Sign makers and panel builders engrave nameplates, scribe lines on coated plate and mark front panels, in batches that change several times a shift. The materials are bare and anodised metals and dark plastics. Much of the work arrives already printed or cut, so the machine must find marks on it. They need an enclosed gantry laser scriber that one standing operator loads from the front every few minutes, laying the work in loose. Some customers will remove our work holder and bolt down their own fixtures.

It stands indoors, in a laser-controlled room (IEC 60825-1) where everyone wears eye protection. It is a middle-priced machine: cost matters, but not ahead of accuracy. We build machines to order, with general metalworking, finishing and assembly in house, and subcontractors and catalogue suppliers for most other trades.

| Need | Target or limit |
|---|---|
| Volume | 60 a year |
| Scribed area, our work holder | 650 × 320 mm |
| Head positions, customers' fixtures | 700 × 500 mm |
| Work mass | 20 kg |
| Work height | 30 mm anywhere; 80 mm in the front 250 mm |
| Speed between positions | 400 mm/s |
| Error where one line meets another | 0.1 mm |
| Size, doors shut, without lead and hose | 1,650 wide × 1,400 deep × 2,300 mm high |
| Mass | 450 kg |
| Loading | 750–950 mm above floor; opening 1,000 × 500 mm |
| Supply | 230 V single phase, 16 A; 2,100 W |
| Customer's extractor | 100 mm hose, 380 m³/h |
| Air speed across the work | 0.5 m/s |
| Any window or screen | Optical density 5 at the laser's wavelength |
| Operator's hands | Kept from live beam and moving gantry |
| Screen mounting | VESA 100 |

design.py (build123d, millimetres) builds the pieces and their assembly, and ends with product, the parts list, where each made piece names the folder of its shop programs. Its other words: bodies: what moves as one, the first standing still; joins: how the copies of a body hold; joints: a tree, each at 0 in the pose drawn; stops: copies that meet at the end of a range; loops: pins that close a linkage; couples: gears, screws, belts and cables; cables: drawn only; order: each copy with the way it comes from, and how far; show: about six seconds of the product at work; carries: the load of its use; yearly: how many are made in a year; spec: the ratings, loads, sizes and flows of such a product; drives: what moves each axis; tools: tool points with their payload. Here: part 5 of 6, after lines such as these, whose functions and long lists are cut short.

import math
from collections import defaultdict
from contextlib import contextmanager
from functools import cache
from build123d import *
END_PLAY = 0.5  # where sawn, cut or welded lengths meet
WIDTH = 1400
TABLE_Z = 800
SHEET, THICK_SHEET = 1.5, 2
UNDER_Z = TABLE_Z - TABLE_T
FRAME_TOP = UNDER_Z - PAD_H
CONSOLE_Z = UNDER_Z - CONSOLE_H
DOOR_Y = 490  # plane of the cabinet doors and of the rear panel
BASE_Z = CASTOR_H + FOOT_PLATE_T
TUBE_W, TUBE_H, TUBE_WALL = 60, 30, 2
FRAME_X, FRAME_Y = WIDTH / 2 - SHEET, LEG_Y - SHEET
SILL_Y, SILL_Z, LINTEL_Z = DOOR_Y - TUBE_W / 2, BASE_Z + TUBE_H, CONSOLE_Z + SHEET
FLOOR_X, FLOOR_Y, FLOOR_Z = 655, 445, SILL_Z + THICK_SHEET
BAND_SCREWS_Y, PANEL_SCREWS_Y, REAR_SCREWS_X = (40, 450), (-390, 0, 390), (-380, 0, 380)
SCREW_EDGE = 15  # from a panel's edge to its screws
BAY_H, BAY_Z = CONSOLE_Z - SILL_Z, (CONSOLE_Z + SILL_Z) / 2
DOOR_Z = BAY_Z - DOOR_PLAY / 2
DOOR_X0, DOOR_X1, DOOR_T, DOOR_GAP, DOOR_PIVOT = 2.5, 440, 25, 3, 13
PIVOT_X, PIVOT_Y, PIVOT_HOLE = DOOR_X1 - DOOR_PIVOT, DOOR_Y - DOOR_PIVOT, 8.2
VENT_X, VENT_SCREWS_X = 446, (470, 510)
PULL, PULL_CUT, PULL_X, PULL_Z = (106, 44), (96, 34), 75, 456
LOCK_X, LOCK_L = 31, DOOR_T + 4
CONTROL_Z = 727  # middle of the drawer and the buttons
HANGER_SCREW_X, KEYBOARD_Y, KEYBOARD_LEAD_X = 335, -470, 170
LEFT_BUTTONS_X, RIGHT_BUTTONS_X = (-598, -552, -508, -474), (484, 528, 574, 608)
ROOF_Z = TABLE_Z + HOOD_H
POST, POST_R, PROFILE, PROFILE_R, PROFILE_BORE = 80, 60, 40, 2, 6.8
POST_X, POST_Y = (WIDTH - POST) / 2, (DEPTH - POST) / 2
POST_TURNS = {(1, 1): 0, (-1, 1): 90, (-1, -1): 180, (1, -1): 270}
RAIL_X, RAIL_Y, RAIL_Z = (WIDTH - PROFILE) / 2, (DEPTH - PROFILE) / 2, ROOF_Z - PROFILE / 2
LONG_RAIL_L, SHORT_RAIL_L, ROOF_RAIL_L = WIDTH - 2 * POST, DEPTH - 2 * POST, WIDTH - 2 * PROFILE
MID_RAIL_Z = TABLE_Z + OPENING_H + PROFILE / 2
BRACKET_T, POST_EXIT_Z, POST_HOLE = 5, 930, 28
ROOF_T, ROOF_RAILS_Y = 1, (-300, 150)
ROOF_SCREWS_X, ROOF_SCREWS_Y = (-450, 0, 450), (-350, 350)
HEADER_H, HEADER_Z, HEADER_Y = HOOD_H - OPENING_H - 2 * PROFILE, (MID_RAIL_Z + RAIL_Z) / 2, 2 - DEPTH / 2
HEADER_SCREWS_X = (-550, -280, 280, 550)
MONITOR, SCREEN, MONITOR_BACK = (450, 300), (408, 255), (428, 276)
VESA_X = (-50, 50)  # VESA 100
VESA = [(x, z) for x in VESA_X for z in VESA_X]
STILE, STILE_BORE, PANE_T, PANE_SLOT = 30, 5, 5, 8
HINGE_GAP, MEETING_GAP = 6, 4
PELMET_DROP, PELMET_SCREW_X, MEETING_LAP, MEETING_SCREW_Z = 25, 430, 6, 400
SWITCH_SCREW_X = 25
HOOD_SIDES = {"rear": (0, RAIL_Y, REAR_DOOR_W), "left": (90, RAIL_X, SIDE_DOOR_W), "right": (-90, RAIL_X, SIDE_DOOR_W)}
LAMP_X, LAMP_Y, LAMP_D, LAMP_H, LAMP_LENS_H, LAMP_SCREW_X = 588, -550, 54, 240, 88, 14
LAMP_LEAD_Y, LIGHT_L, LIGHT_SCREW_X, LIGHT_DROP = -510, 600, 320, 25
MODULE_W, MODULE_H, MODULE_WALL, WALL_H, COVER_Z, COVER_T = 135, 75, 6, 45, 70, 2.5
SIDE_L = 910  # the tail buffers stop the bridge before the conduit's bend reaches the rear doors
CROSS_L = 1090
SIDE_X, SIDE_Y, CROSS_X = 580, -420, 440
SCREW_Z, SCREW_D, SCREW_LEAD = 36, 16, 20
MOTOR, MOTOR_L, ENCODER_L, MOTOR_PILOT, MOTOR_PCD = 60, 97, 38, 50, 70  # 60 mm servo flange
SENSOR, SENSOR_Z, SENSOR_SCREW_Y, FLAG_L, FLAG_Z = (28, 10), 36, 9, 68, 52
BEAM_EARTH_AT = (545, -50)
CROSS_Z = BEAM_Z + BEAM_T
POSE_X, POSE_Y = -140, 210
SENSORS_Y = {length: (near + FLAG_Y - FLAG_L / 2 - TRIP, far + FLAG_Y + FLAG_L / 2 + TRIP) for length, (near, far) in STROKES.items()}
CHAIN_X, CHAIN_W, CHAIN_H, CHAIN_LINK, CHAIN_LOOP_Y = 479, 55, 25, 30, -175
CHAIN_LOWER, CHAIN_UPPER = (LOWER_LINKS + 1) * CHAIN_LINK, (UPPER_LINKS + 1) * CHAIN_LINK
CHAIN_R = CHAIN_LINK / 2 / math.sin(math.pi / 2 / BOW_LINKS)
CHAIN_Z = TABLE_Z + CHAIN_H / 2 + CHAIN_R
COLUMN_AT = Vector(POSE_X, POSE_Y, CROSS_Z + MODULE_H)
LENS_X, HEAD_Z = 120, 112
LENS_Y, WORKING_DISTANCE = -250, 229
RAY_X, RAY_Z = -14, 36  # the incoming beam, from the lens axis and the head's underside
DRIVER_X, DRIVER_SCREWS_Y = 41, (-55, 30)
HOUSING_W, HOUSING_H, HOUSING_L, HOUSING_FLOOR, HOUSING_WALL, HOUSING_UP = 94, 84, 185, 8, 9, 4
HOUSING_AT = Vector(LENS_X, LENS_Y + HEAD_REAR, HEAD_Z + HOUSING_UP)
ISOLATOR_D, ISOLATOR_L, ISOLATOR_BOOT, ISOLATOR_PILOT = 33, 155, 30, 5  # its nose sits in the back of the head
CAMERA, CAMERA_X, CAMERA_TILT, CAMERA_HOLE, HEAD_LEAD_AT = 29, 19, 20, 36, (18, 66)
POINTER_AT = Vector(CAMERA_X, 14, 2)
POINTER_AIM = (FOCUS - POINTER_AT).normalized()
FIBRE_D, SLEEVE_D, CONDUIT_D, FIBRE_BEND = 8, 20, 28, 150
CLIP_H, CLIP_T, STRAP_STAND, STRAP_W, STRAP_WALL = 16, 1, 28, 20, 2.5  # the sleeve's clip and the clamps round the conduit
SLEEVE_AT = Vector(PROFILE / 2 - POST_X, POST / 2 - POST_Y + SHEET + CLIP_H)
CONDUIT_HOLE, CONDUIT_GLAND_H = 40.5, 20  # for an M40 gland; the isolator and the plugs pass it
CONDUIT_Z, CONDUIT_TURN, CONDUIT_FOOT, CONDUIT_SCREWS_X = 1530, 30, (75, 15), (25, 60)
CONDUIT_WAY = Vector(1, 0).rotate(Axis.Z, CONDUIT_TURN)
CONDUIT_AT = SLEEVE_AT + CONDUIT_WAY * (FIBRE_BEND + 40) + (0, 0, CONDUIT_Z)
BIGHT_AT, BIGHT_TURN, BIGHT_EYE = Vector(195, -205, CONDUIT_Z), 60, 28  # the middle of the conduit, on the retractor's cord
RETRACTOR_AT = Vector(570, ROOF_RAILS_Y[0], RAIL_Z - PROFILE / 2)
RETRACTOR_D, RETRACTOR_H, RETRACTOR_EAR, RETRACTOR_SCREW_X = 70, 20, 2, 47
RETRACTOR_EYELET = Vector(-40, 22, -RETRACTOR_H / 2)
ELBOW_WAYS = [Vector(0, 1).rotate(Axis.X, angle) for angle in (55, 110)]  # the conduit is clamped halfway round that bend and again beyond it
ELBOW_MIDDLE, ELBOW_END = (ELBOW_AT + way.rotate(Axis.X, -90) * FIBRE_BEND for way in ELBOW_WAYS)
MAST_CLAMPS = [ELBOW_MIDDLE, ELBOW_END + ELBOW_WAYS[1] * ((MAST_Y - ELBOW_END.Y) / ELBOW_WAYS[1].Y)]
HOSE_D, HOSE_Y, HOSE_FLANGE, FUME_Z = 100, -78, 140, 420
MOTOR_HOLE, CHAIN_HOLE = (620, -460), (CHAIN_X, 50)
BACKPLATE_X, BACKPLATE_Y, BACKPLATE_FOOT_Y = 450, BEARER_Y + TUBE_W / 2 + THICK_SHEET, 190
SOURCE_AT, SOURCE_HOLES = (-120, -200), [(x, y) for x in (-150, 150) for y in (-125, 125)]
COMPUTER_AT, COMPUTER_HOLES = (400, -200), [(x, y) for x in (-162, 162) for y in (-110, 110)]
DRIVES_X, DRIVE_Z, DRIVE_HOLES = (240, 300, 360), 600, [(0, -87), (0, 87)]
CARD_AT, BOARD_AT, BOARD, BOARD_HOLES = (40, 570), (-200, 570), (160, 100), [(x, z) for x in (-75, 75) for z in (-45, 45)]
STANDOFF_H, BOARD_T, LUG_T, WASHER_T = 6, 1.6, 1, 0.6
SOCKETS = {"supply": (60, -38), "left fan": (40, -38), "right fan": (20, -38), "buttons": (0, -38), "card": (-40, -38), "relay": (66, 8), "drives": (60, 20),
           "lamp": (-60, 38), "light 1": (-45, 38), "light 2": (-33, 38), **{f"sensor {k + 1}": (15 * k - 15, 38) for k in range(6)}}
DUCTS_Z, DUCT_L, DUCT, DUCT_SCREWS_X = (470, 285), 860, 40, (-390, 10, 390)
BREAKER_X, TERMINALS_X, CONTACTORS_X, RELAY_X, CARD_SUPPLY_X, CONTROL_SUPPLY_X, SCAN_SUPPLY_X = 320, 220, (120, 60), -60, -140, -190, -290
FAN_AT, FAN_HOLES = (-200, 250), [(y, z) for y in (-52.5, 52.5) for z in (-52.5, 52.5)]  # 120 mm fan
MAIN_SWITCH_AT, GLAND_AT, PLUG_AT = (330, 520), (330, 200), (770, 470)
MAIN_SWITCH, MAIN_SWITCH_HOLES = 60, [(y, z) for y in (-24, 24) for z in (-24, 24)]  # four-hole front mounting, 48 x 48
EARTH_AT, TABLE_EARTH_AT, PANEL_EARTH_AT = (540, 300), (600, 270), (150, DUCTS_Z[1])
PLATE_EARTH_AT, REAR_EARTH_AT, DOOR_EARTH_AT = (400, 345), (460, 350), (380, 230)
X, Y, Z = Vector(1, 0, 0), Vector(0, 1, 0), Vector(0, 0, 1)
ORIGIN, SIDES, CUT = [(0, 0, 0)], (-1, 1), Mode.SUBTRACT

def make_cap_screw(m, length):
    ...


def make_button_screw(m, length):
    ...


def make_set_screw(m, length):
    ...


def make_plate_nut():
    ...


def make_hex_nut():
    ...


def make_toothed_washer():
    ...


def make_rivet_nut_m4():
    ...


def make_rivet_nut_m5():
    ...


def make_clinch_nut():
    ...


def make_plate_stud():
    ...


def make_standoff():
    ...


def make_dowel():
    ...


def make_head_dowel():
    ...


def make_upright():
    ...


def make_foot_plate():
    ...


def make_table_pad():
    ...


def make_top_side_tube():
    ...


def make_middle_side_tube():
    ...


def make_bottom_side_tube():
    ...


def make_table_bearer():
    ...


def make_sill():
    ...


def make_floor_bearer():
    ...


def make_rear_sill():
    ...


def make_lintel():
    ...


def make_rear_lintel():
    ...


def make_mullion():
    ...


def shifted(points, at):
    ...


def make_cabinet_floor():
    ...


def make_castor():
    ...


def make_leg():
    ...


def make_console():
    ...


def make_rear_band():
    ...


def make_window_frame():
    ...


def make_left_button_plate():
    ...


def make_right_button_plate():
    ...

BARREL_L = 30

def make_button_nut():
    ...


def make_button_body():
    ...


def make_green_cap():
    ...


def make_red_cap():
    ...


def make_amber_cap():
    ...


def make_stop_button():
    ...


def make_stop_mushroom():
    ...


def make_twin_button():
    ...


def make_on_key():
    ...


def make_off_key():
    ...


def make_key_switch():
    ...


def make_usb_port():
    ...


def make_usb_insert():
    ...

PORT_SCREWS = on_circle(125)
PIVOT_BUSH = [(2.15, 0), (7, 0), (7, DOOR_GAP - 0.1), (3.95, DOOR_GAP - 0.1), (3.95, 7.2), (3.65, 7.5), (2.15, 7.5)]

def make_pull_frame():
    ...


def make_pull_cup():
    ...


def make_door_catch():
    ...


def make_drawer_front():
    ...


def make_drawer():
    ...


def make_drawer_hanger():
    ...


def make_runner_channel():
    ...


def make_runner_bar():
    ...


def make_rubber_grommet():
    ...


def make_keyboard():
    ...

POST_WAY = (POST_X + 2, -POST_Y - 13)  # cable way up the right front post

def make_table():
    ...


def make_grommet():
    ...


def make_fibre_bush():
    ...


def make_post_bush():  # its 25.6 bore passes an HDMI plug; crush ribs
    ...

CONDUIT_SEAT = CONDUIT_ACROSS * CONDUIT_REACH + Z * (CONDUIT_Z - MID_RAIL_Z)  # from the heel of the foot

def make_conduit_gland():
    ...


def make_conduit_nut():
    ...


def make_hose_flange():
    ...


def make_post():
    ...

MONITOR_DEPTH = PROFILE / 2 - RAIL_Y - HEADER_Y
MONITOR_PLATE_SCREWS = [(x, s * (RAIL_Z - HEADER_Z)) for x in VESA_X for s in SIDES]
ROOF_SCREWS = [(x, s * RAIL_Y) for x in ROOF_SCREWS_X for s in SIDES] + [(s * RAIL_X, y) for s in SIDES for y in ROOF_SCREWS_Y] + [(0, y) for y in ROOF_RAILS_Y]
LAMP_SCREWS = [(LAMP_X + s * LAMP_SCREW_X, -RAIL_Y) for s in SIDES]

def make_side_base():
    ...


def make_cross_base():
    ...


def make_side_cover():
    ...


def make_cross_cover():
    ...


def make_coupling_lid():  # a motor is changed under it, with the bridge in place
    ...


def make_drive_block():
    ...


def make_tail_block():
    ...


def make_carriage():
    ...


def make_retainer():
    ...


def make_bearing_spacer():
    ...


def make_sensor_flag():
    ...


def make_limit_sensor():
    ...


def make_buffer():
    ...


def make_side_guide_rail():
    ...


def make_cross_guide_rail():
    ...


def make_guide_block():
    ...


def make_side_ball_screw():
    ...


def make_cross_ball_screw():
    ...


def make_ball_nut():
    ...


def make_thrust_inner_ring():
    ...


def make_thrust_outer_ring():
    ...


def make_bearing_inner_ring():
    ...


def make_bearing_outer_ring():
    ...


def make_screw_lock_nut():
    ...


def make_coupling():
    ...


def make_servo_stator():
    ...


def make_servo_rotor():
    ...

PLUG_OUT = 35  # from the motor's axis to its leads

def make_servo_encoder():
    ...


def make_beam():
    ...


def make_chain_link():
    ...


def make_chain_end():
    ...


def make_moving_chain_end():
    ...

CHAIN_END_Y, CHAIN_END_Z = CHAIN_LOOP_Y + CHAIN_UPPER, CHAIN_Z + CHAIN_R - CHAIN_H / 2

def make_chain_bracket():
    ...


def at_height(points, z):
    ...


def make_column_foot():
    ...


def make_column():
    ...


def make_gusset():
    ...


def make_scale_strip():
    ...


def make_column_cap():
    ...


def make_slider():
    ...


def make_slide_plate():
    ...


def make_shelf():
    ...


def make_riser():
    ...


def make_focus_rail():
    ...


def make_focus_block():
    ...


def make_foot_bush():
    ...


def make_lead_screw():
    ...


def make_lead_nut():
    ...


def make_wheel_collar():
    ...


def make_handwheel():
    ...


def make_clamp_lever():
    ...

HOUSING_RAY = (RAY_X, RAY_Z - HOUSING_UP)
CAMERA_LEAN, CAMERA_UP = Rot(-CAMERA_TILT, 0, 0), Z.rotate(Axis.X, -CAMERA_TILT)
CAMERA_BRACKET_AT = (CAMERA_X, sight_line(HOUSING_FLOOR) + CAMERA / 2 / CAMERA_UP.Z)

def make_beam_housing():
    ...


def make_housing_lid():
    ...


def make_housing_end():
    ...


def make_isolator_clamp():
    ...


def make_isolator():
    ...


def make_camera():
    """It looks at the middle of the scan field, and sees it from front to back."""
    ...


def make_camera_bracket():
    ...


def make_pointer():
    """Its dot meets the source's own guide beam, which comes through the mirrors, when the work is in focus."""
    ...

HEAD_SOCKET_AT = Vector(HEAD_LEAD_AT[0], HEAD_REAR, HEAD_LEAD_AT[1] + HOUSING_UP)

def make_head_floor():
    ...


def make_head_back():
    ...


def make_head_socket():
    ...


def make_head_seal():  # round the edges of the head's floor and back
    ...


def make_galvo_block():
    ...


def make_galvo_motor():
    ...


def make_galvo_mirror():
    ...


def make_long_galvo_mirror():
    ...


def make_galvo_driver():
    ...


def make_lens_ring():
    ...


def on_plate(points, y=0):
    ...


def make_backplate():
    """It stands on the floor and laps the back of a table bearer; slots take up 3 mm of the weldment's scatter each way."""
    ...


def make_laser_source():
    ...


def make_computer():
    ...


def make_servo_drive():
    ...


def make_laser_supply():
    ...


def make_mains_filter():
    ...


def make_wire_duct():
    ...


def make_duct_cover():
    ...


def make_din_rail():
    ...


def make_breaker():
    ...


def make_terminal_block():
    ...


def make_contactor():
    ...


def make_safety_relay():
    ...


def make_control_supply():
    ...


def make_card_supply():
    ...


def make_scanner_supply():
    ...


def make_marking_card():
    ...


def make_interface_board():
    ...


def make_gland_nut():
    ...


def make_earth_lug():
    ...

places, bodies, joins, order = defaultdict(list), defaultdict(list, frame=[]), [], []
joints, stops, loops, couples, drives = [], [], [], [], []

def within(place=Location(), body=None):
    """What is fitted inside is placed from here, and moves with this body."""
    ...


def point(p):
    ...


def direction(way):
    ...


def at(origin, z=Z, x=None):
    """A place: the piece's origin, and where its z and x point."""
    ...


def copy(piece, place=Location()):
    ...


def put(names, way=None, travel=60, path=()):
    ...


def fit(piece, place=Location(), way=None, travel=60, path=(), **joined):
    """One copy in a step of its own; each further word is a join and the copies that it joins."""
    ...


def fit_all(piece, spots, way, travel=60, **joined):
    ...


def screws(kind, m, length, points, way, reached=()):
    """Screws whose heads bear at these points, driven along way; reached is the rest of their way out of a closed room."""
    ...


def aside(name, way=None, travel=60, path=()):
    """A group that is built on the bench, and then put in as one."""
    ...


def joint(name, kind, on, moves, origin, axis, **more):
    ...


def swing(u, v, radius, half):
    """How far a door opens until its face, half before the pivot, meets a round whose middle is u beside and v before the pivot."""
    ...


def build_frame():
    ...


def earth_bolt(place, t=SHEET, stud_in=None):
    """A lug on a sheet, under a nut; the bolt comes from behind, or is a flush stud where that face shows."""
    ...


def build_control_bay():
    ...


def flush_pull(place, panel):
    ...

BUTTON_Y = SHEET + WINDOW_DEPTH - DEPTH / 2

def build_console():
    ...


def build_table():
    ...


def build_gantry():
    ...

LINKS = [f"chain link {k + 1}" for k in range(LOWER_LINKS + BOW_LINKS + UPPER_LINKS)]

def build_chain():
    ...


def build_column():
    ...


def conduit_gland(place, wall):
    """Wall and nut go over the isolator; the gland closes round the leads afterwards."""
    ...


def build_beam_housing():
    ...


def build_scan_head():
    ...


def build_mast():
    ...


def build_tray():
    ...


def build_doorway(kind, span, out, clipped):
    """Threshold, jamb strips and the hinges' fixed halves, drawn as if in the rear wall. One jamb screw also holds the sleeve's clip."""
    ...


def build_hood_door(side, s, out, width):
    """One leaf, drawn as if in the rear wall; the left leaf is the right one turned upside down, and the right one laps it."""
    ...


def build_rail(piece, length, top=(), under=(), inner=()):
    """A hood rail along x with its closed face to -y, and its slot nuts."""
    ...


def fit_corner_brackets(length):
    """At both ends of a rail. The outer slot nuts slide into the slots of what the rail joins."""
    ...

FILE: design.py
def build_hood():
    walls = {side: ("Rear", "Long rail", LONG_RAIL_L, ROOF_SCREWS_X) if side == "rear" else ("Side", "Short rail", SHORT_RAIL_L, ROOF_SCREWS_Y) for side in HOOD_SIDES}
    bumpers = {}
    for side, (turn, out, _) in HOOD_SIDES.items():
        kind, _, length, _ = walls[side]
        with within(Rot(0, 0, turn)):
            build_doorway(kind, length, out, side == "left")

    def on_top_rail(side):
        turn, out, _ = HOOD_SIDES[side]
        return within(Rot(0, 0, turn + 180) * Pos(0, -out, RAIL_Z))

    def top_rail(side):
        _, piece, length, roof = walls[side]
        build_rail(piece, length, roof, inner=[s * SWITCH_SCREW_X for s in SIDES])

    def door_head(side):
        kind, _, length, _ = walls[side]
        for s in SIDES:
            fit("Slot nut", at((s * PELMET_SCREW_X, PROFILE / 2, 0), Y), X * s, length / 2)
        fit_corner_brackets(length)
        with aside(f"{side} pelmet", Y), within(at((0, PROFILE / 2, 0), Y, -X)):
            strip = fit(f"{kind} pelmet")
            bumpers[side] = fit_all("Door bumper", [Pos(s * (MEETING_GAP + STILE) / 2, -(PROFILE + PELMET_DROP) / 2) for s in SIDES], -Z, glue=strip)
        screws("Button", 5, 10, [(s * PELMET_SCREW_X, PROFILE / 2 + SHEET, 0) for s in SIDES], -Y)
        fit("Door switch", at((0, PROFILE / 2 + SHEET, 0), Z, -X), Y)
        screws("Cap", 5, 16, [(s * SWITCH_SCREW_X, PROFILE / 2 + SHEET + 7, 0) for s in SIDES], -Y)

    with aside("rear top rail", Z, 130), on_top_rail("rear"):
        top_rail("rear")
        door_head("rear")
    with aside("roof frame", Z, 130):
        for side, way in (("left", None), ("right", X)):
            with aside(f"{side} top rail", way), on_top_rail(side):
                top_rail(side)
        for y in ROOF_RAILS_Y:
            with aside(f"roof rail {ROOF_RAILS_Y.index(y) + 1}", Y * math.copysign(1, y), 450), within(Pos(0, y, RAIL_Z)):
                ears = [RETRACTOR_AT.X + s * RETRACTOR_SCREW_X for s in SIDES if y == RETRACTOR_AT.Y]
                build_rail("Roof rail", ROOF_RAIL_L, [0], [s * LIGHT_SCREW_X for s in SIDES] + ears)
                fit_corner_brackets(ROOF_RAIL_L)
                fit_all("Light bracket", [at((s * LIGHT_L / 2, 0, -PROFILE / 2), -Z, X * s) for s in SIDES], -Z)
                screws("Button", 5, 10, [(s * LIGHT_SCREW_X, 0, -PROFILE / 2 - THICK_SHEET) for s in SIDES], Z)
                fit("Light bar", Pos(0, 0, -PROFILE / 2 - LIGHT_DROP), -Z)
                for s in SIDES:
                    screws("Button", 5, 10, [(s * (LIGHT_L / 2 + THICK_SHEET), 0, -PROFILE / 2 - LIGHT_DROP)], X * -s)
        for side in ("left", "right"):
            with on_top_rail(side):
                door_head(side)
    heel = CONDUIT_AT - CONDUIT_SEAT
    foot_screws = [heel + X * x for x in CONDUIT_SCREWS_X]
    with aside("header", Z, 420):
        with within(Pos(0, -RAIL_Y, MID_RAIL_Z)):
            build_rail("Long rail", LONG_RAIL_L, top=HEADER_SCREWS_X, inner=[*VESA_X, *(p.X for p in foot_screws)])
            fit_corner_brackets(LONG_RAIL_L)
        fit("Header", at((0, HEADER_Y, HEADER_Z), Y), Z)
        screws("Button", 5, 10, [(x, -RAIL_Y, HEADER_Z - HEADER_H / 2 + SHEET) for x in HEADER_SCREWS_X], -Z)
        with aside("front top rail", Z), within(Pos(0, -RAIL_Y, RAIL_Z)):
            build_rail("Long rail", LONG_RAIL_L, [*ROOF_SCREWS_X, *(x for x, _ in LAMP_SCREWS)], HEADER_SCREWS_X, VESA_X)
            fit_corner_brackets(LONG_RAIL_L)
        screws("Button", 5, 10, [(x, -RAIL_Y, HEADER_Z + HEADER_H / 2 - SHEET) for x in HEADER_SCREWS_X], Z)
        with within(Pos(0, HEADER_Y, HEADER_Z)):
            fit("Monitor plate", at((0, MONITOR_DEPTH, 0), Y), Y)
            screws("Button", 5, 10, on_plate(MONITOR_PLATE_SCREWS, MONITOR_DEPTH + THICK_SHEET), -Y)
            joins.append([*put([copy(piece, at((0, 0, 0), -Y)) for piece in ("Screen", "Monitor")], -Y), "glue"])  # sold as one monitor, its bezel holding the screen
            screws("Button", 4, 8, on_plate(VESA, MONITOR_DEPTH + THICK_SHEET), -Y)
    with aside("conduit foot", Y):
        fit("Conduit foot", Pos(heel))
        conduit_gland(at(CONDUIT_AT + CONDUIT_WAY * THICK_SHEET, CONDUIT_WAY, Z), THICK_SHEET)
    screws("Button", 5, 10, [p + Y * THICK_SHEET for p in foot_screws], -Y)
    with within(Pos(RETRACTOR_AT)):
        fit("Retractor", way=-Z)
        screws("Button", 5, 10, [(s * RETRACTOR_SCREW_X, 0, -RETRACTOR_EAR) for s in SIDES], Z)
    fit("Conduit hanger", Pos(BIGHT_AT) * Rot(0, 0, BIGHT_TURN + 90), Z)
    fit("Post bush", at((POST_X - POST / 2, -POST_Y, TABLE_Z + POST_EXIT_Z), -X), path=[X * -30, Y * 100, Z * 150], press=["Post-4"])
    fit("Roof", Pos(0, 0, ROOF_Z), Z)
    screws("Button", 5, 10, at_height(ROOF_SCREWS, ROOF_Z + ROOF_T), -Z)
    put([copy(piece, Pos(LAMP_X, LAMP_Y, ROOF_Z + ROOF_T)) for piece in ("Lamp body", "Lamp lens")], Z)
    screws("Button", 5, 12, at_height(LAMP_SCREWS, ROOF_Z + ROOF_T + 4), -Z)
    for k, ((sx, sy), turn) in enumerate(POST_TURNS.items()):
        fit("Post cap", Pos(sx * POST_X, sy * POST_Y, ROOF_Z) * Rot(0, 0, turn), Z, press=[f"Post-{k + 1}"])
    for side, (turn, out, width) in HOOD_SIDES.items():
        with within(Rot(0, 0, turn)):
            for s, bumper in zip(SIDES, bumpers[side]):
                name, stile = build_hood_door(side, s, out, width)
                stops.append({"joint": name, "at": 0, "between": [stile, bumper]})


def build_cabinet_front():
    ends = ((SILL_Z, 1), (CONSOLE_Z, -1))
    for s, name in zip(SIDES, ("left door", "right door")):
        fit("Vent strip", at((s * VENT_X, -DOOR_Y, BAY_Z - END_PLAY / 2), Y, X * s), path=[X * -s * 10, Y * -150])
        for z, e, length in ((SILL_Z, 1, 12), (CONSOLE_Z - END_PLAY, -1, 16)):  # the top flange springs up to the soffit
            screws("Button", 4, length, [(s * x, -PIVOT_Y, z + e * SHEET) for x in VENT_SCREWS_X], Z * -e, [Y * 100, X * s * 300])
        with aside(name, -Y, 160):
            with within(body=name):
                door = fit(name.capitalize(), at((0, -DOOR_Y, DOOR_Z), Y, X * s))
                flush_pull(at((s * PULL_X, -DOOR_Y, PULL_Z), -Y, Z * s), door)
                earth_bolt(at((s * DOOR_EARTH_AT[0], SHEET - DOOR_Y, DOOR_EARTH_AT[1]), Y, Z), stud_in=door)
                if s > 0:
                    lock = at((LOCK_X, -DOOR_Y, PULL_Z), -Y)
                    with within(body="lock"):
                        plug = copy("Lock plug", lock)
                    put([copy("Lock body", lock), plug], -Y)
                    fit("Lock nut", at((LOCK_X, SHEET - DOOR_Y, PULL_Z), Y), Y)
            for z, e in ends:
                fit("Pivot bush", at((s * PIVOT_X, -PIVOT_Y, z), Z * e), Z * -e)
        for z, e in ends:
            screws("Button", 4, 20, [(s * PIVOT_X, -PIVOT_Y, z + e * PIVOT_BUSH[-1][1])], Z * -e, [Y * 100, X * s * 300])
        wide = swing(VENT_X + 2 * SHEET - PIVOT_X, DOOR_PIVOT - 2 * SHEET, 2 * SHEET, DOOR_PIVOT)
        # Open, a door swings freely; shut, the cam holds the right one, which traps the left one's lip
        joint(name, "hinge", "frame", name, (s * PIVOT_X, -PIVOT_Y, BAY_Z), Z * s, range=[0, wide], holds_by="hand", after={"lock": 90} | ({"right door": 30} if s < 0 else {}))
        stops.append({"joint": name, "at": 0, "between": [door, "Mullion-1"]})
    with within(Pos(LOCK_X, LOCK_L - DOOR_Y, PULL_Z), "lock"):
        fit("Lock cam", at((0, 0, 0), Y), Y)
        screws("Button", 4, 8, [(0, THICK_SHEET, 0)], -Y)
        joint("lock", "hinge", "right door", "lock", (0, -LOCK_L / 2, 0), Y, range=[0, 90])


def build_panels():
    for s, piece in zip(SIDES, ("Left panel", "Right panel")):
        out, inside, outside = X * s, X * s * FRAME_X, X * s * WIDTH / 2
        with aside(piece.lower(), out, 100):
            fit(piece, at((min(inside.X, outside.X), 0, BASE_Z), X, Y))
            fan = Vector(0, *FAN_AT)
            fit("Fan", at(inside + fan, -out), -out)
            fit("Fan filter", at(outside + fan, out), out)
            screws("Button", 4, 16, [outside + fan + Vector(s * 8, y, z) for y, z in FAN_HOLES], -out)
            if s < 0:
                port = Vector(0, HOSE_Y, FUME_Z)
                fit("Fume port", at(inside + port, -out), -out)
                screws("Button", 4, 8, [outside + port + Vector(0, y, z) for y, z in PORT_SCREWS], -out)
            else:
                for outer, inner, spot in (("Main switch handle", "Main switch", MAIN_SWITCH_AT), ("Gland", "Gland nut", GLAND_AT)):
                    fit(outer, at(outside + Vector(0, *spot), out), out)
                    fit(inner, at(inside + Vector(0, *spot), -out), -out)
                screws("Button", 4, 16, [outside + Vector(5, y, z) for y, z in shifted(MAIN_SWITCH_HOLES, MAIN_SWITCH_AT)], -out)
            earth_bolt(at(inside + Vector(0, *PANEL_EARTH_AT), -out, -Y))
        screws("Button", 4, 12, [(outside.X, y, z) for y in PANEL_SCREWS_Y for z in (BASE_Z + SCREW_EDGE, CONSOLE_Z - SCREW_EDGE)], -out)
    with aside("rear panel", Y, 130):
        fit("Rear panel", at((0, DOOR_Y + SHEET, BASE_Z), -Y))
        earth_bolt(at(*on_plate([REAR_EARTH_AT], DOOR_Y), -Y, Z))
    screws("Button", 4, 12, [(x, DOOR_Y + SHEET, z) for x in REAR_SCREWS_X for z in (BASE_Z + SCREW_EDGE, CONSOLE_Z - SCREW_EDGE)], -Y)
    fit("Mains plug", Pos(*PLUG_AT), Z)


build_frame()
build_control_bay()
build_console()
build_table()
build_gantry()
build_chain()
with within(Pos(COLUMN_AT), "column"):
    build_column()
with within(Pos(COLUMN_AT), "head"):
    build_beam_housing()
    build_scan_head()
    build_mast()
with within(Pos(0, 0, TABLE_Z)):
    build_tray()
build_hood()
build_cabinet_front()
build_panels()

# ---------------------------------------------------------------- wiring
cables = []
MAINS, SIGNAL, DC, POWER, ENCODER, EARTH = "black rubber", "#8a8d90 plastic", "#2848a0 plastic", "#1c1c1c plastic", "#22302a plastic", "#9cc02c plastic"
UPPER, LOWER = DUCTS_Z
RUN_Z, AISLE_Y = 722, 395  # leads run under the table at this height, and cross behind the drives


def rounded(route, radius):
    """Body, point and heading along a way round these corners. A body's name says what the following corners move with."""
    body, corners = "frame", []
    for item in route:
        if isinstance(item, str):
            body = item
        else:
            corners.append((body, Vector(item)))
    ways = [(b - a).normalized() for (_, a), (_, b) in zip(corners, corners[1:])]
    through = [(*corners[0], ways[0])]
    for (body, corner), before, after in zip(corners[1:], ways, ways[1:]):
        back = radius * math.tan(math.radians(before.get_angle(after)) / 2)
        through += [(body, corner - before * back, before), (body, corner + after * back, after)]
    through.append((*corners[-1], ways[-1]))
    return [b for a, b in zip([None, *through], through) if not a or (b[1] - a[1]).length > 0.5]


def lay(d, finish, through):
    cables.append({"d": d, "finish": finish, "through": [[body, [round(v, 1) for v in p], [round(v, 3) for v in way]] for body, p, way in through]})


def lead(d, finish, *route, radius=None):
    """A cable round these corners."""
    lay(d, finish, rounded(route, radius or 3.1 * d))


def alongside(through, side):
    """A way that keeps beside another without twist; side is the step between their ends."""
    beside, after = [], through[-1][2]
    for body, p, way in reversed(through):
        side = side - (after + way) * (side.dot(way) / (1 + after.dot(way)))
        beside.insert(0, (body, p + side, way))
        after = way
    return beside


def splice(count):
    """Makes one cable of the last leads, each of which starts where the one before it ends."""
    for _ in range(count - 1):
        rest = cables.pop()
        cables[-1]["through"] += rest["through"][1:]


def lane(k):
    """Depth and height of the k-th lane in a duct."""
    return BACKPLATE_Y + 12 + 6 * (k % 4), 4 * (k // 4 % 3 - 1)


def ducted(d, finish, duct, a, b):
    """From a terminal (x, z) on the backplate along a duct to another."""
    y, up = lane(len(cables))
    lead(d, finish, (a[0], y, a[1]), (a[0], y, duct + up), (b[0], y, duct + up), (b[0], y, b[1]))


def leaving(duct, terminal, x):
    """From a terminal out of the duct's end, as far as x."""
    y, _ = lane(len(cables))
    return [(terminal[0], y, terminal[1]), (terminal[0], y, duct), (x, y, duct)]


def rising(route, z):
    return [*route, (*route[-1][:2], z)]


def socket(name, out=30):
    """Straight out of a socket of the interface board."""
    x, z = BOARD_AT[0] - SOCKETS[name][0], BOARD_AT[1] + SOCKETS[name][1]
    return [(x, BACKPLATE_Y + STANDOFF_H + BOARD_T, z), (x, BACKPLATE_Y + out, z)]


def from_socket(name, z, x, out=30):
    """Out of a socket, up or down to z, and across to x."""
    return [*rising(socket(name, out), z), (x, BACKPLATE_Y + out, z)]


def to_computer(x, z):
    return [(x, 40, z), (x, COMPUTER_AT[1] + 140, z)]

def wire_control_bay():
    plug = Vector(*PLUG_AT, 17)
    lead(10, MAINS, plug, (plug.X, GLAND_AT[0], plug.Z), (plug.X, *GLAND_AT), (655, *GLAND_AT), (655, GLAND_AT[0], MAIN_SWITCH_AT[1] - MAIN_SWITCH / 2))
    lead(6, MAINS, *leaving(LOWER, (BREAKER_X, 336), 590), (590, MAIN_SWITCH_AT[0], LOWER), (590, *MAIN_SWITCH_AT), (FRAME_X - 60, *MAIN_SWITCH_AT))
    ducted(6, MAINS, UPPER, (BREAKER_X, 420), (280, 242))  # breaker to filter
    ducted(6, MAINS, LOWER, (260, 242), (200, 348))  # filter to terminals
    ducted(6, MAINS, UPPER, (180, 408), (140, 417))  # terminals to the first contactor
    ducted(6, MAINS, LOWER, (120, 339), (80, 339))  # on to the second
    for x in DRIVES_X:
        ducted(5, MAINS, UPPER, (60, 417), (x - 20, 520))  # drive supply
        ducted(4, SIGNAL, UPPER, (100, 520), (x + 20, 520))  # step, direction, enable and alarm
        ducted(4, SIGNAL, UPPER, (-60, 428), (x, 520))  # quick stop and safe torque off
        lead(3, SIGNAL, *rising(from_socket("drives", UPPER + 10, x, 34), 520))  # its two limits
    ducted(5, MAINS, UPPER, (40, 417), (-120, 252))  # laser supply
    ducted(5, MAINS, UPPER, (40, 417), (-300, 440.5))  # scanner supply
    ducted(5, MAINS, LOWER, (180, 348), (-180, 315.5))  # control supply
    ducted(5, MAINS, LOWER, (180, 348), (CARD_SUPPLY_X, 333))  # card supply
    ducted(4, DC, UPPER, (CARD_SUPPLY_X, 423), (-20, 520))  # 5 V to the card
    ducted(4, DC, UPPER, (-180, 440.5), (-80, 428))  # 24 V to the safety relay
    ducted(4, DC, UPPER, (-280, 440.5), (20, 520))  # 15 V rails to the scan head's plug on the card
    for x in (40, 100):
        ducted(3, DC, LOWER, (-40, 328), (x, 339))  # contactor coils
    lead(4, DC, *rising(from_socket("supply", UPPER, -200), 440.5))
    lead(3, SIGNAL, *rising(from_socket("relay", UPPER - 10, -80, 24), 428))
    lead(5, SIGNAL, *rising(from_socket("card", UPPER, -20, 26), 520))
    lead(3.5, EARTH, *leaving(LOWER, (260, 348), 480), (480, EARTH_AT[1], LOWER), (480, EARTH_AT[1], FLOOR_Z + 3), (EARTH_AT[0] - 20, EARTH_AT[1], FLOOR_Z + 3))
    x, z = PLATE_EARTH_AT
    lead(3.5, EARTH, *leaving(LOWER, (260, 348), x), (x, BACKPLATE_Y + 12, LOWER + 24), (x, BACKPLATE_Y + 4, z - 20))
    x, z = REAR_EARTH_AT
    lead(3.5, EARTH, *leaving(LOWER, (260, 348), x), (x, 400, FLOOR_Z + 10), (x, DOOR_Y - 4, FLOOR_Z + 30), (x, DOOR_Y - 4, z - 20))  # slack, to set the panel aside
    x, z = DOOR_EARTH_AT
    for s, door in zip(SIDES, ("left door", "right door")):
        lead(3.5, EARTH, *leaving(LOWER, (260, 348), s * (FRAME_X - 3)), (s * (FRAME_X - 3), PANEL_EARTH_AT[0] + 20, LOWER))
        lead(3.5, EARTH, *leaving(LOWER, (260, 348), s * 620), (s * 620, -420, LOWER), (s * x, -420, LOWER),
             door, (s * x, 5 - DOOR_Y + 24, z - 70), (s * x, 5 - DOOR_Y, z - 70), (s * x, 5 - DOOR_Y, z - 20))
    x, y = TABLE_EARTH_AT
    lead(3.5, EARTH, *leaving(LOWER, (260, 348), 510), (510, y, LOWER), (510, y, UNDER_Z - 3), (x - 20, y, UNDER_Z - 3))
    lead(6, MAINS, *leaving(LOWER, (240, 348), 530), (530, 40, LOWER), *to_computer(530, 170))
    lead(4, SIGNAL, *leaving(UPPER, (80, 520), 470), (470, 40, UPPER), *to_computer(470, 200))
    source_x, source_y, source_z = SOURCE_AT[0], SOURCE_AT[1], FLOOR_Z + 60
    for finish, duct, terminal, x, y, end in ((DC, LOWER, (-280, 252), -500, source_y + 30, 200), (SIGNAL, UPPER, (0, 520), -470, source_y + 80, 163),
                                              (SIGNAL, UPPER, (-60, 428), -480, source_y + 100, 163)):  # 24 V, control word, emission interlock
        lead(6, finish, *leaving(duct, terminal, x), (x, 60, duct), (x, 60, source_z), (x, y, source_z), (source_x - end, y, source_z))
    for s, name in zip(SIDES, ("left fan", "right fan")):
        lead(4.5, DC, *from_socket(name, UPPER, s * 680), (s * 680, FAN_AT[0] + 240, 340), (s * 680, FAN_AT[0], 340), (s * 680, FAN_AT[0], FAN_AT[1] + 60))
    lead(HOSE_D + 4, "aluminium", (0, HOSE_Y, UNDER_Z - 40), (0, HOSE_Y, FUME_Z), (40 - FRAME_X, HOSE_Y, FUME_Z))  # metal fume hose, with a worm clip at each end


def wire_console():
    back = BUTTON_Y + BARREL_L
    stop, left_hand, halt, key = LEFT_BUTTONS_X
    power, right_hand, reset, usb = RIGHT_BUTTONS_X
    for x, terminal in ((stop, -60), (left_hand, -80), (right_hand, -80), (reset - 5, -60), (key, -40), (power, -40)):
        lead(4, SIGNAL, *rising(leaving(UPPER, (terminal, 428), x), CONTROL_Z), (x, back, CONTROL_Z))
    for x in (halt, reset + 5):  # the halt contact, and the reset button's lamp
        lead(4, SIGNAL, *rising(from_socket("buttons", UPPER, x), CONTROL_Z), (x, back, CONTROL_Z))
    lead(4, SIGNAL, (usb, back, CONTROL_Z), (usb, -520, CONTROL_Z), (430, 40, CONTROL_Z), *to_computer(430, 200))
    x = KEYBOARD_LEAD_X
    lead(3, POWER, "drawer", (x, KEYBOARD_Y + 70, 711), (x, -330, 711), (x, -290, CONTROL_Z), (x, -160, CONTROL_Z),
         "frame", (x, -160, FLOOR_Z + 2), (x, 100, FLOOR_Z + 2), (280, 100, 200), *to_computer(280, 200), radius=25)  # it hangs slack to the floor


def chained(d, finish, below, x, r, beyond):
    """A lead that comes up through the table, follows the chain, and goes on along the bridge."""
    hole_y = CHAIN_HOLE[1] + r - CHAIN_R
    start, end = (x, CHAIN_LOOP_Y + CHAIN_LOWER - CHAIN_LINK, CHAIN_Z - r), (x, CHAIN_END_Y, CHAIN_Z + r)
    lead(d, finish, *below, (x, hole_y, below[-1][2]), (x, hole_y, CHAIN_Z - r), start)
    for link, place in zip(LINKS, places["Chain link"]):
        with within(place):
            cables[-1]["through"].append([link, point((x - CHAIN_X, -CHAIN_LINK / 2, CHAIN_R - r)), direction(-Y)])
    lead(d, finish, "bridge", Vector(end) - Y * CHAIN_LINK, end, *beyond)
    splice(2)


def wire_gantry():
    for d, finish, plug_z, e in ((7, POWER, DRIVE_Z - 50, -1), (6, ENCODER, DRIVE_Z + 55, 1)):
        def from_drive(k, x):
            y, z = AISLE_Y + 9 * k - 4 * e, RUN_Z - 10 + 4 * e
            return [(DRIVES_X[k], BACKPLATE_Y + 148, plug_z), (DRIVES_X[k], y, plug_z), (DRIVES_X[k], y, z), (x, y, z)]

        for k, s in enumerate(SIDES):
            x, y, z = s * (SIDE_X + PLUG_OUT), MOTOR_HOLE[1] + 4 * e, TABLE_Z + SCREW_Z + 4 * e
            below = from_drive(k, x)
            lead(d, finish, *below, (x, y, below[-1][2]), (x, y, z), (x, SIDE_Y - MOTOR_L - 1, z))
        x, y = CHAIN_X - 4 * e, POSE_Y - PLUG_OUT
        chained(d, finish, from_drive(2, x), x, CHAIN_R, [(x, y, CHAIN_Z + CHAIN_R), (CROSS_X + MOTOR_L + 1, y, CROSS_Z + SCREW_Z + 4 * e)])
    y = POSE_Y + BEAM_EARTH_AT[1]
    chained(3, EARTH, rising(leaving(LOWER, (260, 348), CHAIN_X), RUN_Z - 22), CHAIN_X, CHAIN_R - 6,
            [(CHAIN_X, y, CHAIN_Z + CHAIN_R - 6), (CHAIN_X, y, CROSS_Z + 12), (BEAM_EARTH_AT[0] - 20, y, CROSS_Z + 3)])
    wall, thin = MODULE_W / 2, "#c8c8ca plastic"
    for k, (s, along) in enumerate((s, along) for s in (1, -1) for along in SENSORS_Y[SIDE_L]):
        x, y, hole = s * (SIDE_X + wall + 2.5), SIDE_Y + along, (s * (MOTOR_HOLE[0] + 6), MOTOR_HOLE[1] + 3 * (k % 2))
        lead(2.4, thin, *from_socket(f"sensor {k + 3}", RUN_Z + 12, hole[0], 22 + 4 * k), (*hole, RUN_Z + 12), (*hole, TABLE_Z + 10), (x, hole[1], TABLE_Z + 10),
             (x, SIDE_Y, TABLE_Z + 2), (x, y, TABLE_Z + 2), (x, y, TABLE_Z + SENSOR_Z - 5))
    for k, along in enumerate(SENSORS_Y[CROSS_L]):
        x, r, y, z = CHAIN_X + 3 * k - 1.5, CHAIN_R + 6, POSE_Y - wall - 2, CROSS_Z + 1.7
        groove = [(CROSS_X - 25, y, z), (CROSS_X - 50, y + 3.8, z), (CROSS_X - along + 45, y + 3.8, z), (CROSS_X - along + 20, y, z)] * k
        chained(2.4, thin, from_socket(f"sensor {k + 1}", RUN_Z + 16, x, 40 + 4 * k), x, r,
                [(x, y, CHAIN_Z + r), (CROSS_X + 5, y, CHAIN_Z + r), (CROSS_X + 5, y, z), *groove, (CROSS_X - along, y, z), (CROSS_X - along, y, CROSS_Z + SENSOR_Z - 5)])


def wire_head():
    """Fibre and leads share a split, bend-limiting conduit (R150). 1400 of it hang free between the foot and the mast, above all that moves;
    the retractor's cord carries the middle and draws the slack to the right."""
    housing, head = COLUMN_AT + HOUSING_AT, COLUMN_AT + Vector(LENS_X, LENS_Y, HEAD_Z)
    outlet, top = Vector(SOURCE_AT[0] - 200, SOURCE_AT[1] - 90, FLOOR_Z + 60), housing + (RAY_X, HOUSING_L + THICK_SHEET, HOUSING_RAY[1])
    knee, post = Vector(-582, outlet.Y, 400), SLEEVE_AT + Z * 950
    mouth, gather = ((post - knee) * share + knee for share in (0.5, 0.35))
    free = MAST_CLAMPS[1] + ELBOW_WAYS[1] * (STRAP_W / 2)
    arch, onward = free + (115, -150, 160), Y.rotate(Axis.X, -15).rotate(Axis.Z, 40)
    sleeve = rounded([mouth, post, SLEEVE_AT + Z * CONDUIT_Z, CONDUIT_AT], FIBRE_BEND)
    conduit = [*(("frame", CONDUIT_AT + CONDUIT_WAY * (THICK_SHEET + out), CONDUIT_WAY) for out in (5, CONDUIT_GLAND_H)),
               ("frame", BIGHT_AT, X.rotate(Axis.Z, BIGHT_TURN)),
               *(("head", COLUMN_AT + p, way) for p, way in ((arch, onward), (free, -ELBOW_WAYS[1]), (ELBOW_END, -ELBOW_WAYS[1]), (ELBOW_MIDDLE, -ELBOW_WAYS[0]))),
               *(("head", top + Y * out, -Y) for out in (CONDUIT_GLAND_H, 5))]

    def through_conduit(d, way, below, inside, radius=None):
        lead(d, POWER, *below, way[0][1], radius=radius)
        lay(d, POWER, way)
        lead(d, POWER, "head", way[-1][1], *(housing + p for p in inside))
        splice(3)

    lay(SLEEVE_D, SIGNAL, sleeve)
    lay(CONDUIT_D, "#c9c9cc plastic", conduit)
    lead(1, "steel", RETRACTOR_AT + RETRACTOR_EYELET, BIGHT_AT + Z * BIGHT_EYE)  # the retractor's cord
    x, y, z = RAY_X, ISOLATOR_L - ISOLATOR_PILOT, HOUSING_RAY[1]
    through_conduit(FIBRE_D, sleeve + conduit, [outlet, (knee.X, knee.Y, outlet.Z), knee], [(x, y + ISOLATOR_BOOT, z)], FIBRE_BEND)
    plug, pointer = Vector(HEAD_LEAD_AT[0], 28, HEAD_LEAD_AT[1]), POINTER_AT - POINTER_AIM * 14
    camera = Vector(*CAMERA_BRACKET_AT, HOUSING_FLOOR) + (CAMERA_LEAN * Pos(10, -CAMERA / 2, 44)).position
    for d, shift, start, inside in (
            (5, Vector(8, 0, 0), leaving(UPPER, (40, 520), -484), [(24, y, z + 8), (24, 125, z + 14), plug + Y * 70, plug]),
            (2.4, Vector(5, 0, -6), leaving(UPPER, (60, 520), -500), [(35.5, y, z - 6), (35.5, 32, z), pointer - POINTER_AIM * 16, pointer]),
            (3.5, Vector(5, 0, 6), to_computer(320, 200)[::-1], [(30, y + 4, z + 14), (camera.X, 120, z + 30), camera + CAMERA_UP * 12, camera])):
        way = alongside(sleeve + conduit, shift.normalized() * (FIBRE_D + d) / 2)
        turn = way[0][1] + gather - mouth
        through_conduit(d, way, [*rising(start, turn.Z), (start[-1][0], turn.Y, turn.Z), turn], [(x + shift.X, y + 21, z + shift.Z), *inside])
    for route in (((RAY_X, -18, 83.5), (RAY_X, -31, 83.5), (-DRIVER_X, -31, 83.5), (-DRIVER_X, -31, 68)), ((0, -47.5, 54), (0, -47.5, 82), (DRIVER_X, -40, 82), (DRIVER_X, -40, 68)),
                  ((DRIVER_X, 16, 68), (DRIVER_X, 16, 84), (-DRIVER_X, 16, 84), (-DRIVER_X, 16, 68)), (HEAD_SOCKET_AT - Y * 14, HEAD_SOCKET_AT - Y * 23, (DRIVER_X - 3, 14, 65))):
        lead(4, SIGNAL, "head", *(head + p for p in route))


def wire_hood():
    def up_the_post(below, across, up):
        """Forward under the table, up the right front post, and out behind the header."""
        x, _, z = below[-1]
        post_x, y, top = POST_WAY[0] + up, POST_WAY[1] + across, TABLE_Z + POST_EXIT_Z + up
        return [*below, (x, y, z), (post_x, y, z), (post_x, across - POST_Y, top), (LAMP_X, across - POST_Y, top)]

    z = FRAME_TOP - TUBE_H - 8
    lead(6, POWER, *up_the_post([*to_computer(500, 200)[::-1], (500, 40, z)], -4.5, -1), (MONITOR_BACK[0] / 2, -575, 1715))  # monitor: video and 12 V
    route = up_the_post(from_socket("lamp", z, 540), 3.5, -0.5)
    lead(4.5, SIGNAL, *route, (LAMP_X, LAMP_LEAD_Y, route[-1][2]), (LAMP_X, LAMP_LEAD_Y, ROOF_Z + ROOF_T))
    for k, y in enumerate(ROOF_RAILS_Y):
        light_z = RAIL_Z - PROFILE / 2 - LIGHT_DROP
        lead(4.5, DC, *up_the_post(from_socket(f"light {k + 1}", z, 546 + 5 * k, 35 + 5 * k), 2.5 - 4.6 * k, 4.5), (LAMP_X, y - 50, light_z), (280, y - 50, light_z), (280, y - 16, light_z))
    route = up_the_post(rising(leaving(UPPER, (-80, 428), 560), z), 1, -4.3)  # the three door switches in series
    x, y, z = RAIL_X - 27, RAIL_Y - 27, route[-1][2]
    lead(4.5, SIGNAL, *route, (LAMP_X, -470, z), (x, -400, z), (x, -35, z))
    for s in SIDES:
        lead(4.5, SIGNAL, (s * x, 35, z), (s * x, 450, z), (s * 550, y, z), (s * 35, y, z))


wire_control_bay()
wire_console()
wire_gantry()
wire_head()
wire_hood()

if __name__ == "__main__":
    assembly = Compound(children=[
        *[place * make_upright() for place in places["Upright"]],  # Upright
        *[place * make_bottom_side_tube() for place in places["Bottom side tube"]],  # Bottom side tube
        *[place * make_middle_side_tube() for place in places["Middle side tube"]],  # Middle side tube
        *[place * make_top_side_tube() for place in places["Top side tube"]],  # Top side tube
        *[place * make_foot_plate() for place in places["Foot plate"]],  # Foot plate
        *[place * make_sill() for place in places["Sill"]],  # Sill
        *[place * make_floor_bearer() for place in places["Floor bearer"]],  # Floor bearer
        *[place * make_rear_sill() for place in places["Rear sill"]],  # Rear sill
        *[place * make_cabinet_floor() for place in places["Cabinet floor"]],  # Cabinet floor
        *[place * make_clinch_nut() for place in places["Clinch nut"]],  # Clinch nut
        *[place * make_lintel() for place in places["Lintel"]],  # Lintel
        *[place * make_rear_lintel() for place in places["Rear lintel"]],  # Rear lintel
        *[place * make_mullion() for place in places["Mullion"]],  # Mullion
        *[place * make_table_bearer() for place in places["Table bearer"]],  # Table bearer
        *[place * make_leg() for place in places["Leg"]],  # Leg
        *[place * make_table_pad() for place in places["Table pad"]],  # Table pad
        *[place * make_rivet_nut_m4() for place in places["Rivet nut M4"]],  # Rivet nut M4
        *[place * make_rivet_nut_m5() for place in places["Rivet nut M5"]],  # Rivet nut M5
        *[place * make_castor() for place in places["Castor"]],  # Castor
        *[place * make_laser_source() for place in places["Laser source"]],  # Laser source
        *[place * make_cap_screw(4, 10) for place in places["Cap screw M4x10"]],  # Cap screw M4x10
        *[place * make_computer() for place in places["Computer"]],  # Computer
        *[place * make_button_screw(4, 6) for place in places["Button screw M4x6"]],  # Button screw M4x6
        *[place * make_toothed_washer() for place in places["Toothed washer"]],  # Toothed washer
        *[place * make_earth_lug() for place in places["Earth lug"]],  # Earth lug
        *[place * make_button_screw(5, 10) for place in places["Button screw M5x10"]],  # Button screw M5x10
        *[place * make_backplate() for place in places["Backplate"]],  # Backplate
        *[place * make_standoff() for place in places["Standoff"]],  # Standoff
        *[place * make_servo_drive() for place in places["Servo drive"]],  # Servo drive
        *[place * make_wire_duct() for place in places["Wire duct"]],  # Wire duct
        *[place * make_laser_supply() for place in places["Laser supply"]],  # Laser supply
        *[place * make_mains_filter() for place in places["Mains filter"]],  # Mains filter
        *[place * make_din_rail() for place in places["DIN rail"]],  # DIN rail
        *[place * make_scanner_supply() for place in places["Scanner supply"]],  # Scanner supply
        *[place * make_control_supply() for place in places["Control supply"]],  # Control supply
        *[place * make_card_supply() for place in places["Card supply"]],  # Card supply
        *[place * make_safety_relay() for place in places["Safety relay"]],  # Safety relay
        *[place * make_contactor() for place in places["Contactor"]],  # Contactor
        *[place * make_terminal_block() for place in places["Terminal block"]],  # Terminal block
        *[place * make_breaker() for place in places["Breaker"]],  # Breaker
        *[place * make_hex_nut() for place in places["Hex nut"]],  # Hex nut
        *[place * make_marking_card() for place in places["Marking card"]],  # Marking card
        *[place * make_interface_board() for place in places["Interface board"]],  # Interface board
        *[place * make_button_screw(3, 6) for place in places["Button screw M3x6"]],  # Button screw M3x6
        *[place * make_duct_cover() for place in places["Duct cover"]],  # Duct cover
        *[place * make_button_screw(5, 16) for place in places["Button screw M5x16"]],  # Button screw M5x16
        *[place * make_door_catch() for place in places["Door catch"]],  # Door catch
        *[place * make_button_screw(4, 8) for place in places["Button screw M4x8"]],  # Button screw M4x8
        *[place * make_drawer_hanger() for place in places["Drawer hanger"]],  # Drawer hanger
        *[place * make_runner_bar() for place in places["Runner bar"]],  # Runner bar
        *[place * make_runner_channel() for place in places["Runner channel"]],  # Runner channel
        *[place * make_console() for place in places["Console"]],  # Console
        *[place * make_plate_stud() for place in places["Plate stud"]],  # Plate stud
        *[place * make_window_frame() for place in places["Window frame"]],  # Window frame
        *[place * make_left_button_plate() for place in places["Left button plate"]],  # Left button plate
        *[place * make_right_button_plate() for place in places["Right button plate"]],  # Right button plate
        *[place * make_plate_nut() for place in places["Plate nut"]],  # Plate nut
        *[place * make_stop_button() for place in places["Stop button"]],  # Stop button
        *[place * make_stop_mushroom() for place in places["Stop mushroom"]],  # Stop mushroom
        *[place * make_button_nut() for place in places["Button nut"]],  # Button nut
        *[place * make_button_body() for place in places["Button body"]],  # Button body
        *[place * make_green_cap() for place in places["Green cap"]],  # Green cap
        *[place * make_red_cap() for place in places["Red cap"]],  # Red cap
        *[place * make_key_switch() for place in places["Key switch"]],  # Key switch
        *[place * make_twin_button() for place in places["Twin button"]],  # Twin button
        *[place * make_on_key() for place in places["On key"]],  # On key
        *[place * make_off_key() for place in places["Off key"]],  # Off key
        *[place * make_amber_cap() for place in places["Amber cap"]],  # Amber cap
        *[place * make_usb_port() for place in places["USB port"]],  # USB port
        *[place * make_usb_insert() for place in places["USB insert"]],  # USB insert
        *[place * make_rear_band() for place in places["Rear band"]],  # Rear band
        *[place * make_button_screw(4, 12) for place in places["Button screw M4x12"]],  # Button screw M4x12
        *[place * make_drawer() for place in places["Drawer"]],  # Drawer
        *[place * make_drawer_front() for place in places["Drawer front"]],  # Drawer front
        *[place * make_pull_cup() for place in places["Pull cup"]],  # Pull cup
        *[place * make_pull_frame() for place in places["Pull frame"]],  # Pull frame
        *[place * make_rubber_grommet() for place in places["Rubber grommet"]],  # Rubber grommet
        *[place * make_keyboard() for place in places["Keyboard"]],  # Keyboard
        *[place * make_table() for place in places["Table"]],  # Table
        *[place * make_post_bush() for place in places["Post bush"]],  # Post bush
        *[place * make_post() for place in places["Post"]],  # Post
        *[place * make_cap_screw(8, 30) for place in places["Cap screw M8x30"]],  # Cap screw M8x30
        *[place * make_hose_flange() for place in places["Hose flange"]],  # Hose flange
        *[place * make_dowel() for place in places["Dowel"]],  # Dowel
        *[place * make_grommet() for place in places["Grommet"]],  # Grommet
        *[place * make_fibre_bush() for place in places["Fibre bush"]],  # Fibre bush
        *[place * make_cap_screw(5, 20) for place in places["Cap screw M5x20"]],  # Cap screw M5x20
        *[place * make_side_base() for place in places["Side base"]],  # Side base
        *[place * make_side_guide_rail() for place in places["Side guide rail"]],  # Side guide rail
        *[place * make_cap_screw(4, 16) for place in places["Cap screw M4x16"]],  # Cap screw M4x16
        *[place * make_guide_block() for place in places["Guide block"]],  # Guide block
        *[place * make_side_ball_screw() for place in places["Side ball screw"]],  # Side ball screw
        *[place * make_ball_nut() for place in places["Ball nut"]],  # Ball nut
        *[place * make_carriage() for place in places["Carriage"]],  # Carriage
        *[place * make_drive_block() for place in places["Drive block"]],  # Drive block
        *[place * make_thrust_inner_ring() for place in places["Thrust inner ring"]],  # Thrust inner ring
        *[place * make_thrust_outer_ring() for place in places["Thrust outer ring"]],  # Thrust outer ring
        *[place * make_retainer() for place in places["Retainer"]],  # Retainer
        *[place * make_button_screw(4, 10) for place in places["Button screw M4x10"]],  # Button screw M4x10
        *[place * make_buffer() for place in places["Buffer"]],  # Buffer
        *[place * make_bearing_spacer() for place in places["Bearing spacer"]],  # Bearing spacer
        *[place * make_screw_lock_nut() for place in places["Screw lock nut"]],  # Screw lock nut
        *[place * make_coupling() for place in places["Coupling"]],  # Coupling
        *[place * make_tail_block() for place in places["Tail block"]],  # Tail block
        *[place * make_bearing_inner_ring() for place in places["Bearing inner ring"]],  # Bearing inner ring
        *[place * make_bearing_outer_ring() for place in places["Bearing outer ring"]],  # Bearing outer ring
        *[place * make_cap_screw(5, 16) for place in places["Cap screw M5x16"]],  # Cap screw M5x16
        *[place * make_cap_screw(4, 20) for place in places["Cap screw M4x20"]],  # Cap screw M4x20
        *[place * make_sensor_flag() for place in places["Sensor flag"]],  # Sensor flag
        *[place * make_limit_sensor() for place in places["Limit sensor"]],  # Limit sensor
        *[place * make_cap_screw(3, 12) for place in places["Cap screw M3x12"]],  # Cap screw M3x12
        *[place * make_servo_rotor() for place in places["Servo rotor"]],  # Servo rotor
        *[place * make_servo_stator() for place in places["Servo stator"]],  # Servo stator
        *[place * make_servo_encoder() for place in places["Servo encoder"]],  # Servo encoder
        *[place * make_cap_screw(6, 16) for place in places["Cap screw M6x16"]],  # Cap screw M6x16
        *[place * make_side_cover() for place in places["Side cover"]],  # Side cover
        *[place * make_coupling_lid() for place in places["Coupling lid"]],  # Coupling lid
        *[place * make_beam() for place in places["Beam"]],  # Beam
        *[place * make_cross_base() for place in places["Cross base"]],  # Cross base
        *[place * make_cross_guide_rail() for place in places["Cross guide rail"]],  # Cross guide rail
        *[place * make_cross_ball_screw() for place in places["Cross ball screw"]],  # Cross ball screw
        *[place * make_cross_cover() for place in places["Cross cover"]],  # Cross cover
        *[place * make_chain_bracket() for place in places["Chain bracket"]],  # Chain bracket
        *[place * make_chain_end() for place in places["Chain end"]],  # Chain end
        *[place * make_moving_chain_end() for place in places["Moving chain end"]],  # Moving chain end
        *[place * make_chain_link() for place in places["Chain link"]],  # Chain link
        *[place * make_column_foot() for place in places["Column foot"]],  # Column foot
        *[place * make_foot_bush() for place in places["Foot bush"]],  # Foot bush
        *[place * make_column() for place in places["Column"]],  # Column
        *[place * make_gusset() for place in places["Gusset"]],  # Gusset
        *[place * make_button_screw(5, 12) for place in places["Button screw M5x12"]],  # Button screw M5x12
        *[place * make_focus_rail() for place in places["Focus rail"]],  # Focus rail
        *[place * make_cap_screw(3, 10) for place in places["Cap screw M3x10"]],  # Cap screw M3x10
        *[place * make_focus_block() for place in places["Focus block"]],  # Focus block
        *[place * make_slider() for place in places["Slider"]],  # Slider
        *[place * make_lead_nut() for place in places["Lead nut"]],  # Lead nut
        *[place * make_cap_screw(4, 12) for place in places["Cap screw M4x12"]],  # Cap screw M4x12
        *[place * make_lead_screw() for place in places["Lead screw"]],  # Lead screw
        *[place * make_cap_screw(3, 25) for place in places["Cap screw M3x25"]],  # Cap screw M3x25
        *[place * make_scale_strip() for place in places["Scale strip"]],  # Scale strip
        *[place * make_column_cap() for place in places["Column cap"]],  # Column cap
        *[place * make_wheel_collar() for place in places["Wheel collar"]],  # Wheel collar
        *[place * make_handwheel() for place in places["Handwheel"]],  # Handwheel
        *[place * make_set_screw(5, 10) for place in places["Set screw M5x10"]],  # Set screw M5x10
        *[place * make_slide_plate() for place in places["Slide plate"]],  # Slide plate
        *[place * make_shelf() for place in places["Shelf"]],  # Shelf
        *[place * make_clamp_lever() for place in places["Clamp lever"]],  # Clamp lever
        *[place * make_riser() for place in places["Riser"]],  # Riser
        *[place * make_beam_housing() for place in places["Beam housing"]],  # Beam housing
        *[place * make_isolator_clamp() for place in places["Isolator clamp"]],  # Isolator clamp
        *[place * make_cap_screw(4, 14) for place in places["Cap screw M4x14"]],  # Cap screw M4x14
        *[place * make_camera_bracket() for place in places["Camera bracket"]],  # Camera bracket

        *[place * make_camera() for place in places["Camera"]],  # Camera
        *[place * make_pointer() for place in places["Pointer"]],  # Pointer
        *[place * make_cap_screw(5, 65) for place in places["Cap screw M5x65"]],  # Cap screw M5x65
        *[place * make_head_back() for place in places["Head back"]],  # Head back
        *[place * make_head_socket() for place in places["Head socket"]],  # Head socket
        *[place * make_gland_nut() for place in places["Gland nut"]],  # Gland nut
        *[place * make_isolator() for place in places["Isolator"]],  # Isolator
        *[place * make_cap_screw(4, 35) for place in places["Cap screw M4x35"]],  # Cap screw M4x35
        *[place * make_housing_end() for place in places["Housing end"]],  # Housing end
        *[place * make_conduit_nut() for place in places["Conduit nut"]],  # Conduit nut
        *[place * make_conduit_gland() for place in places["Conduit gland"]],  # Conduit gland
        *[place * make_housing_lid() for place in places["Housing lid"]],  # Housing lid
        *[place * make_button_screw(3, 8) for place in places["Button screw M3x8"]],  # Button screw M3x8
        *[place * make_galvo_block() for place in places["Galvo block"]],  # Galvo block
        *[place * make_galvo_mirror() for place in places["Galvo mirror"]],  # Galvo mirror
        *[place * make_galvo_motor() for place in places["Galvo motor"]],  # Galvo motor
        *[place * make_set_screw(4, 8) for place in places["Set screw M4x8"]],  # Set screw M4x8
        *[place * make_long_galvo_mirror() for place in places["Long galvo mirror"]],  # Long galvo mirror
        *[place * make_head_floor() for place in places["Head floor"]],  # Head floor
        *[place * make_head_dowel() for place in places["Head dowel"]],  # Head dowel
        *[place * make_lens_ring() for place in places["Lens ring"]],  # Lens ring
        *[place * make_galvo_driver() for place in places["Galvo driver"]],  # Galvo driver
        *[place * make_head_seal() for place in places["Head seal"]],  # Head seal
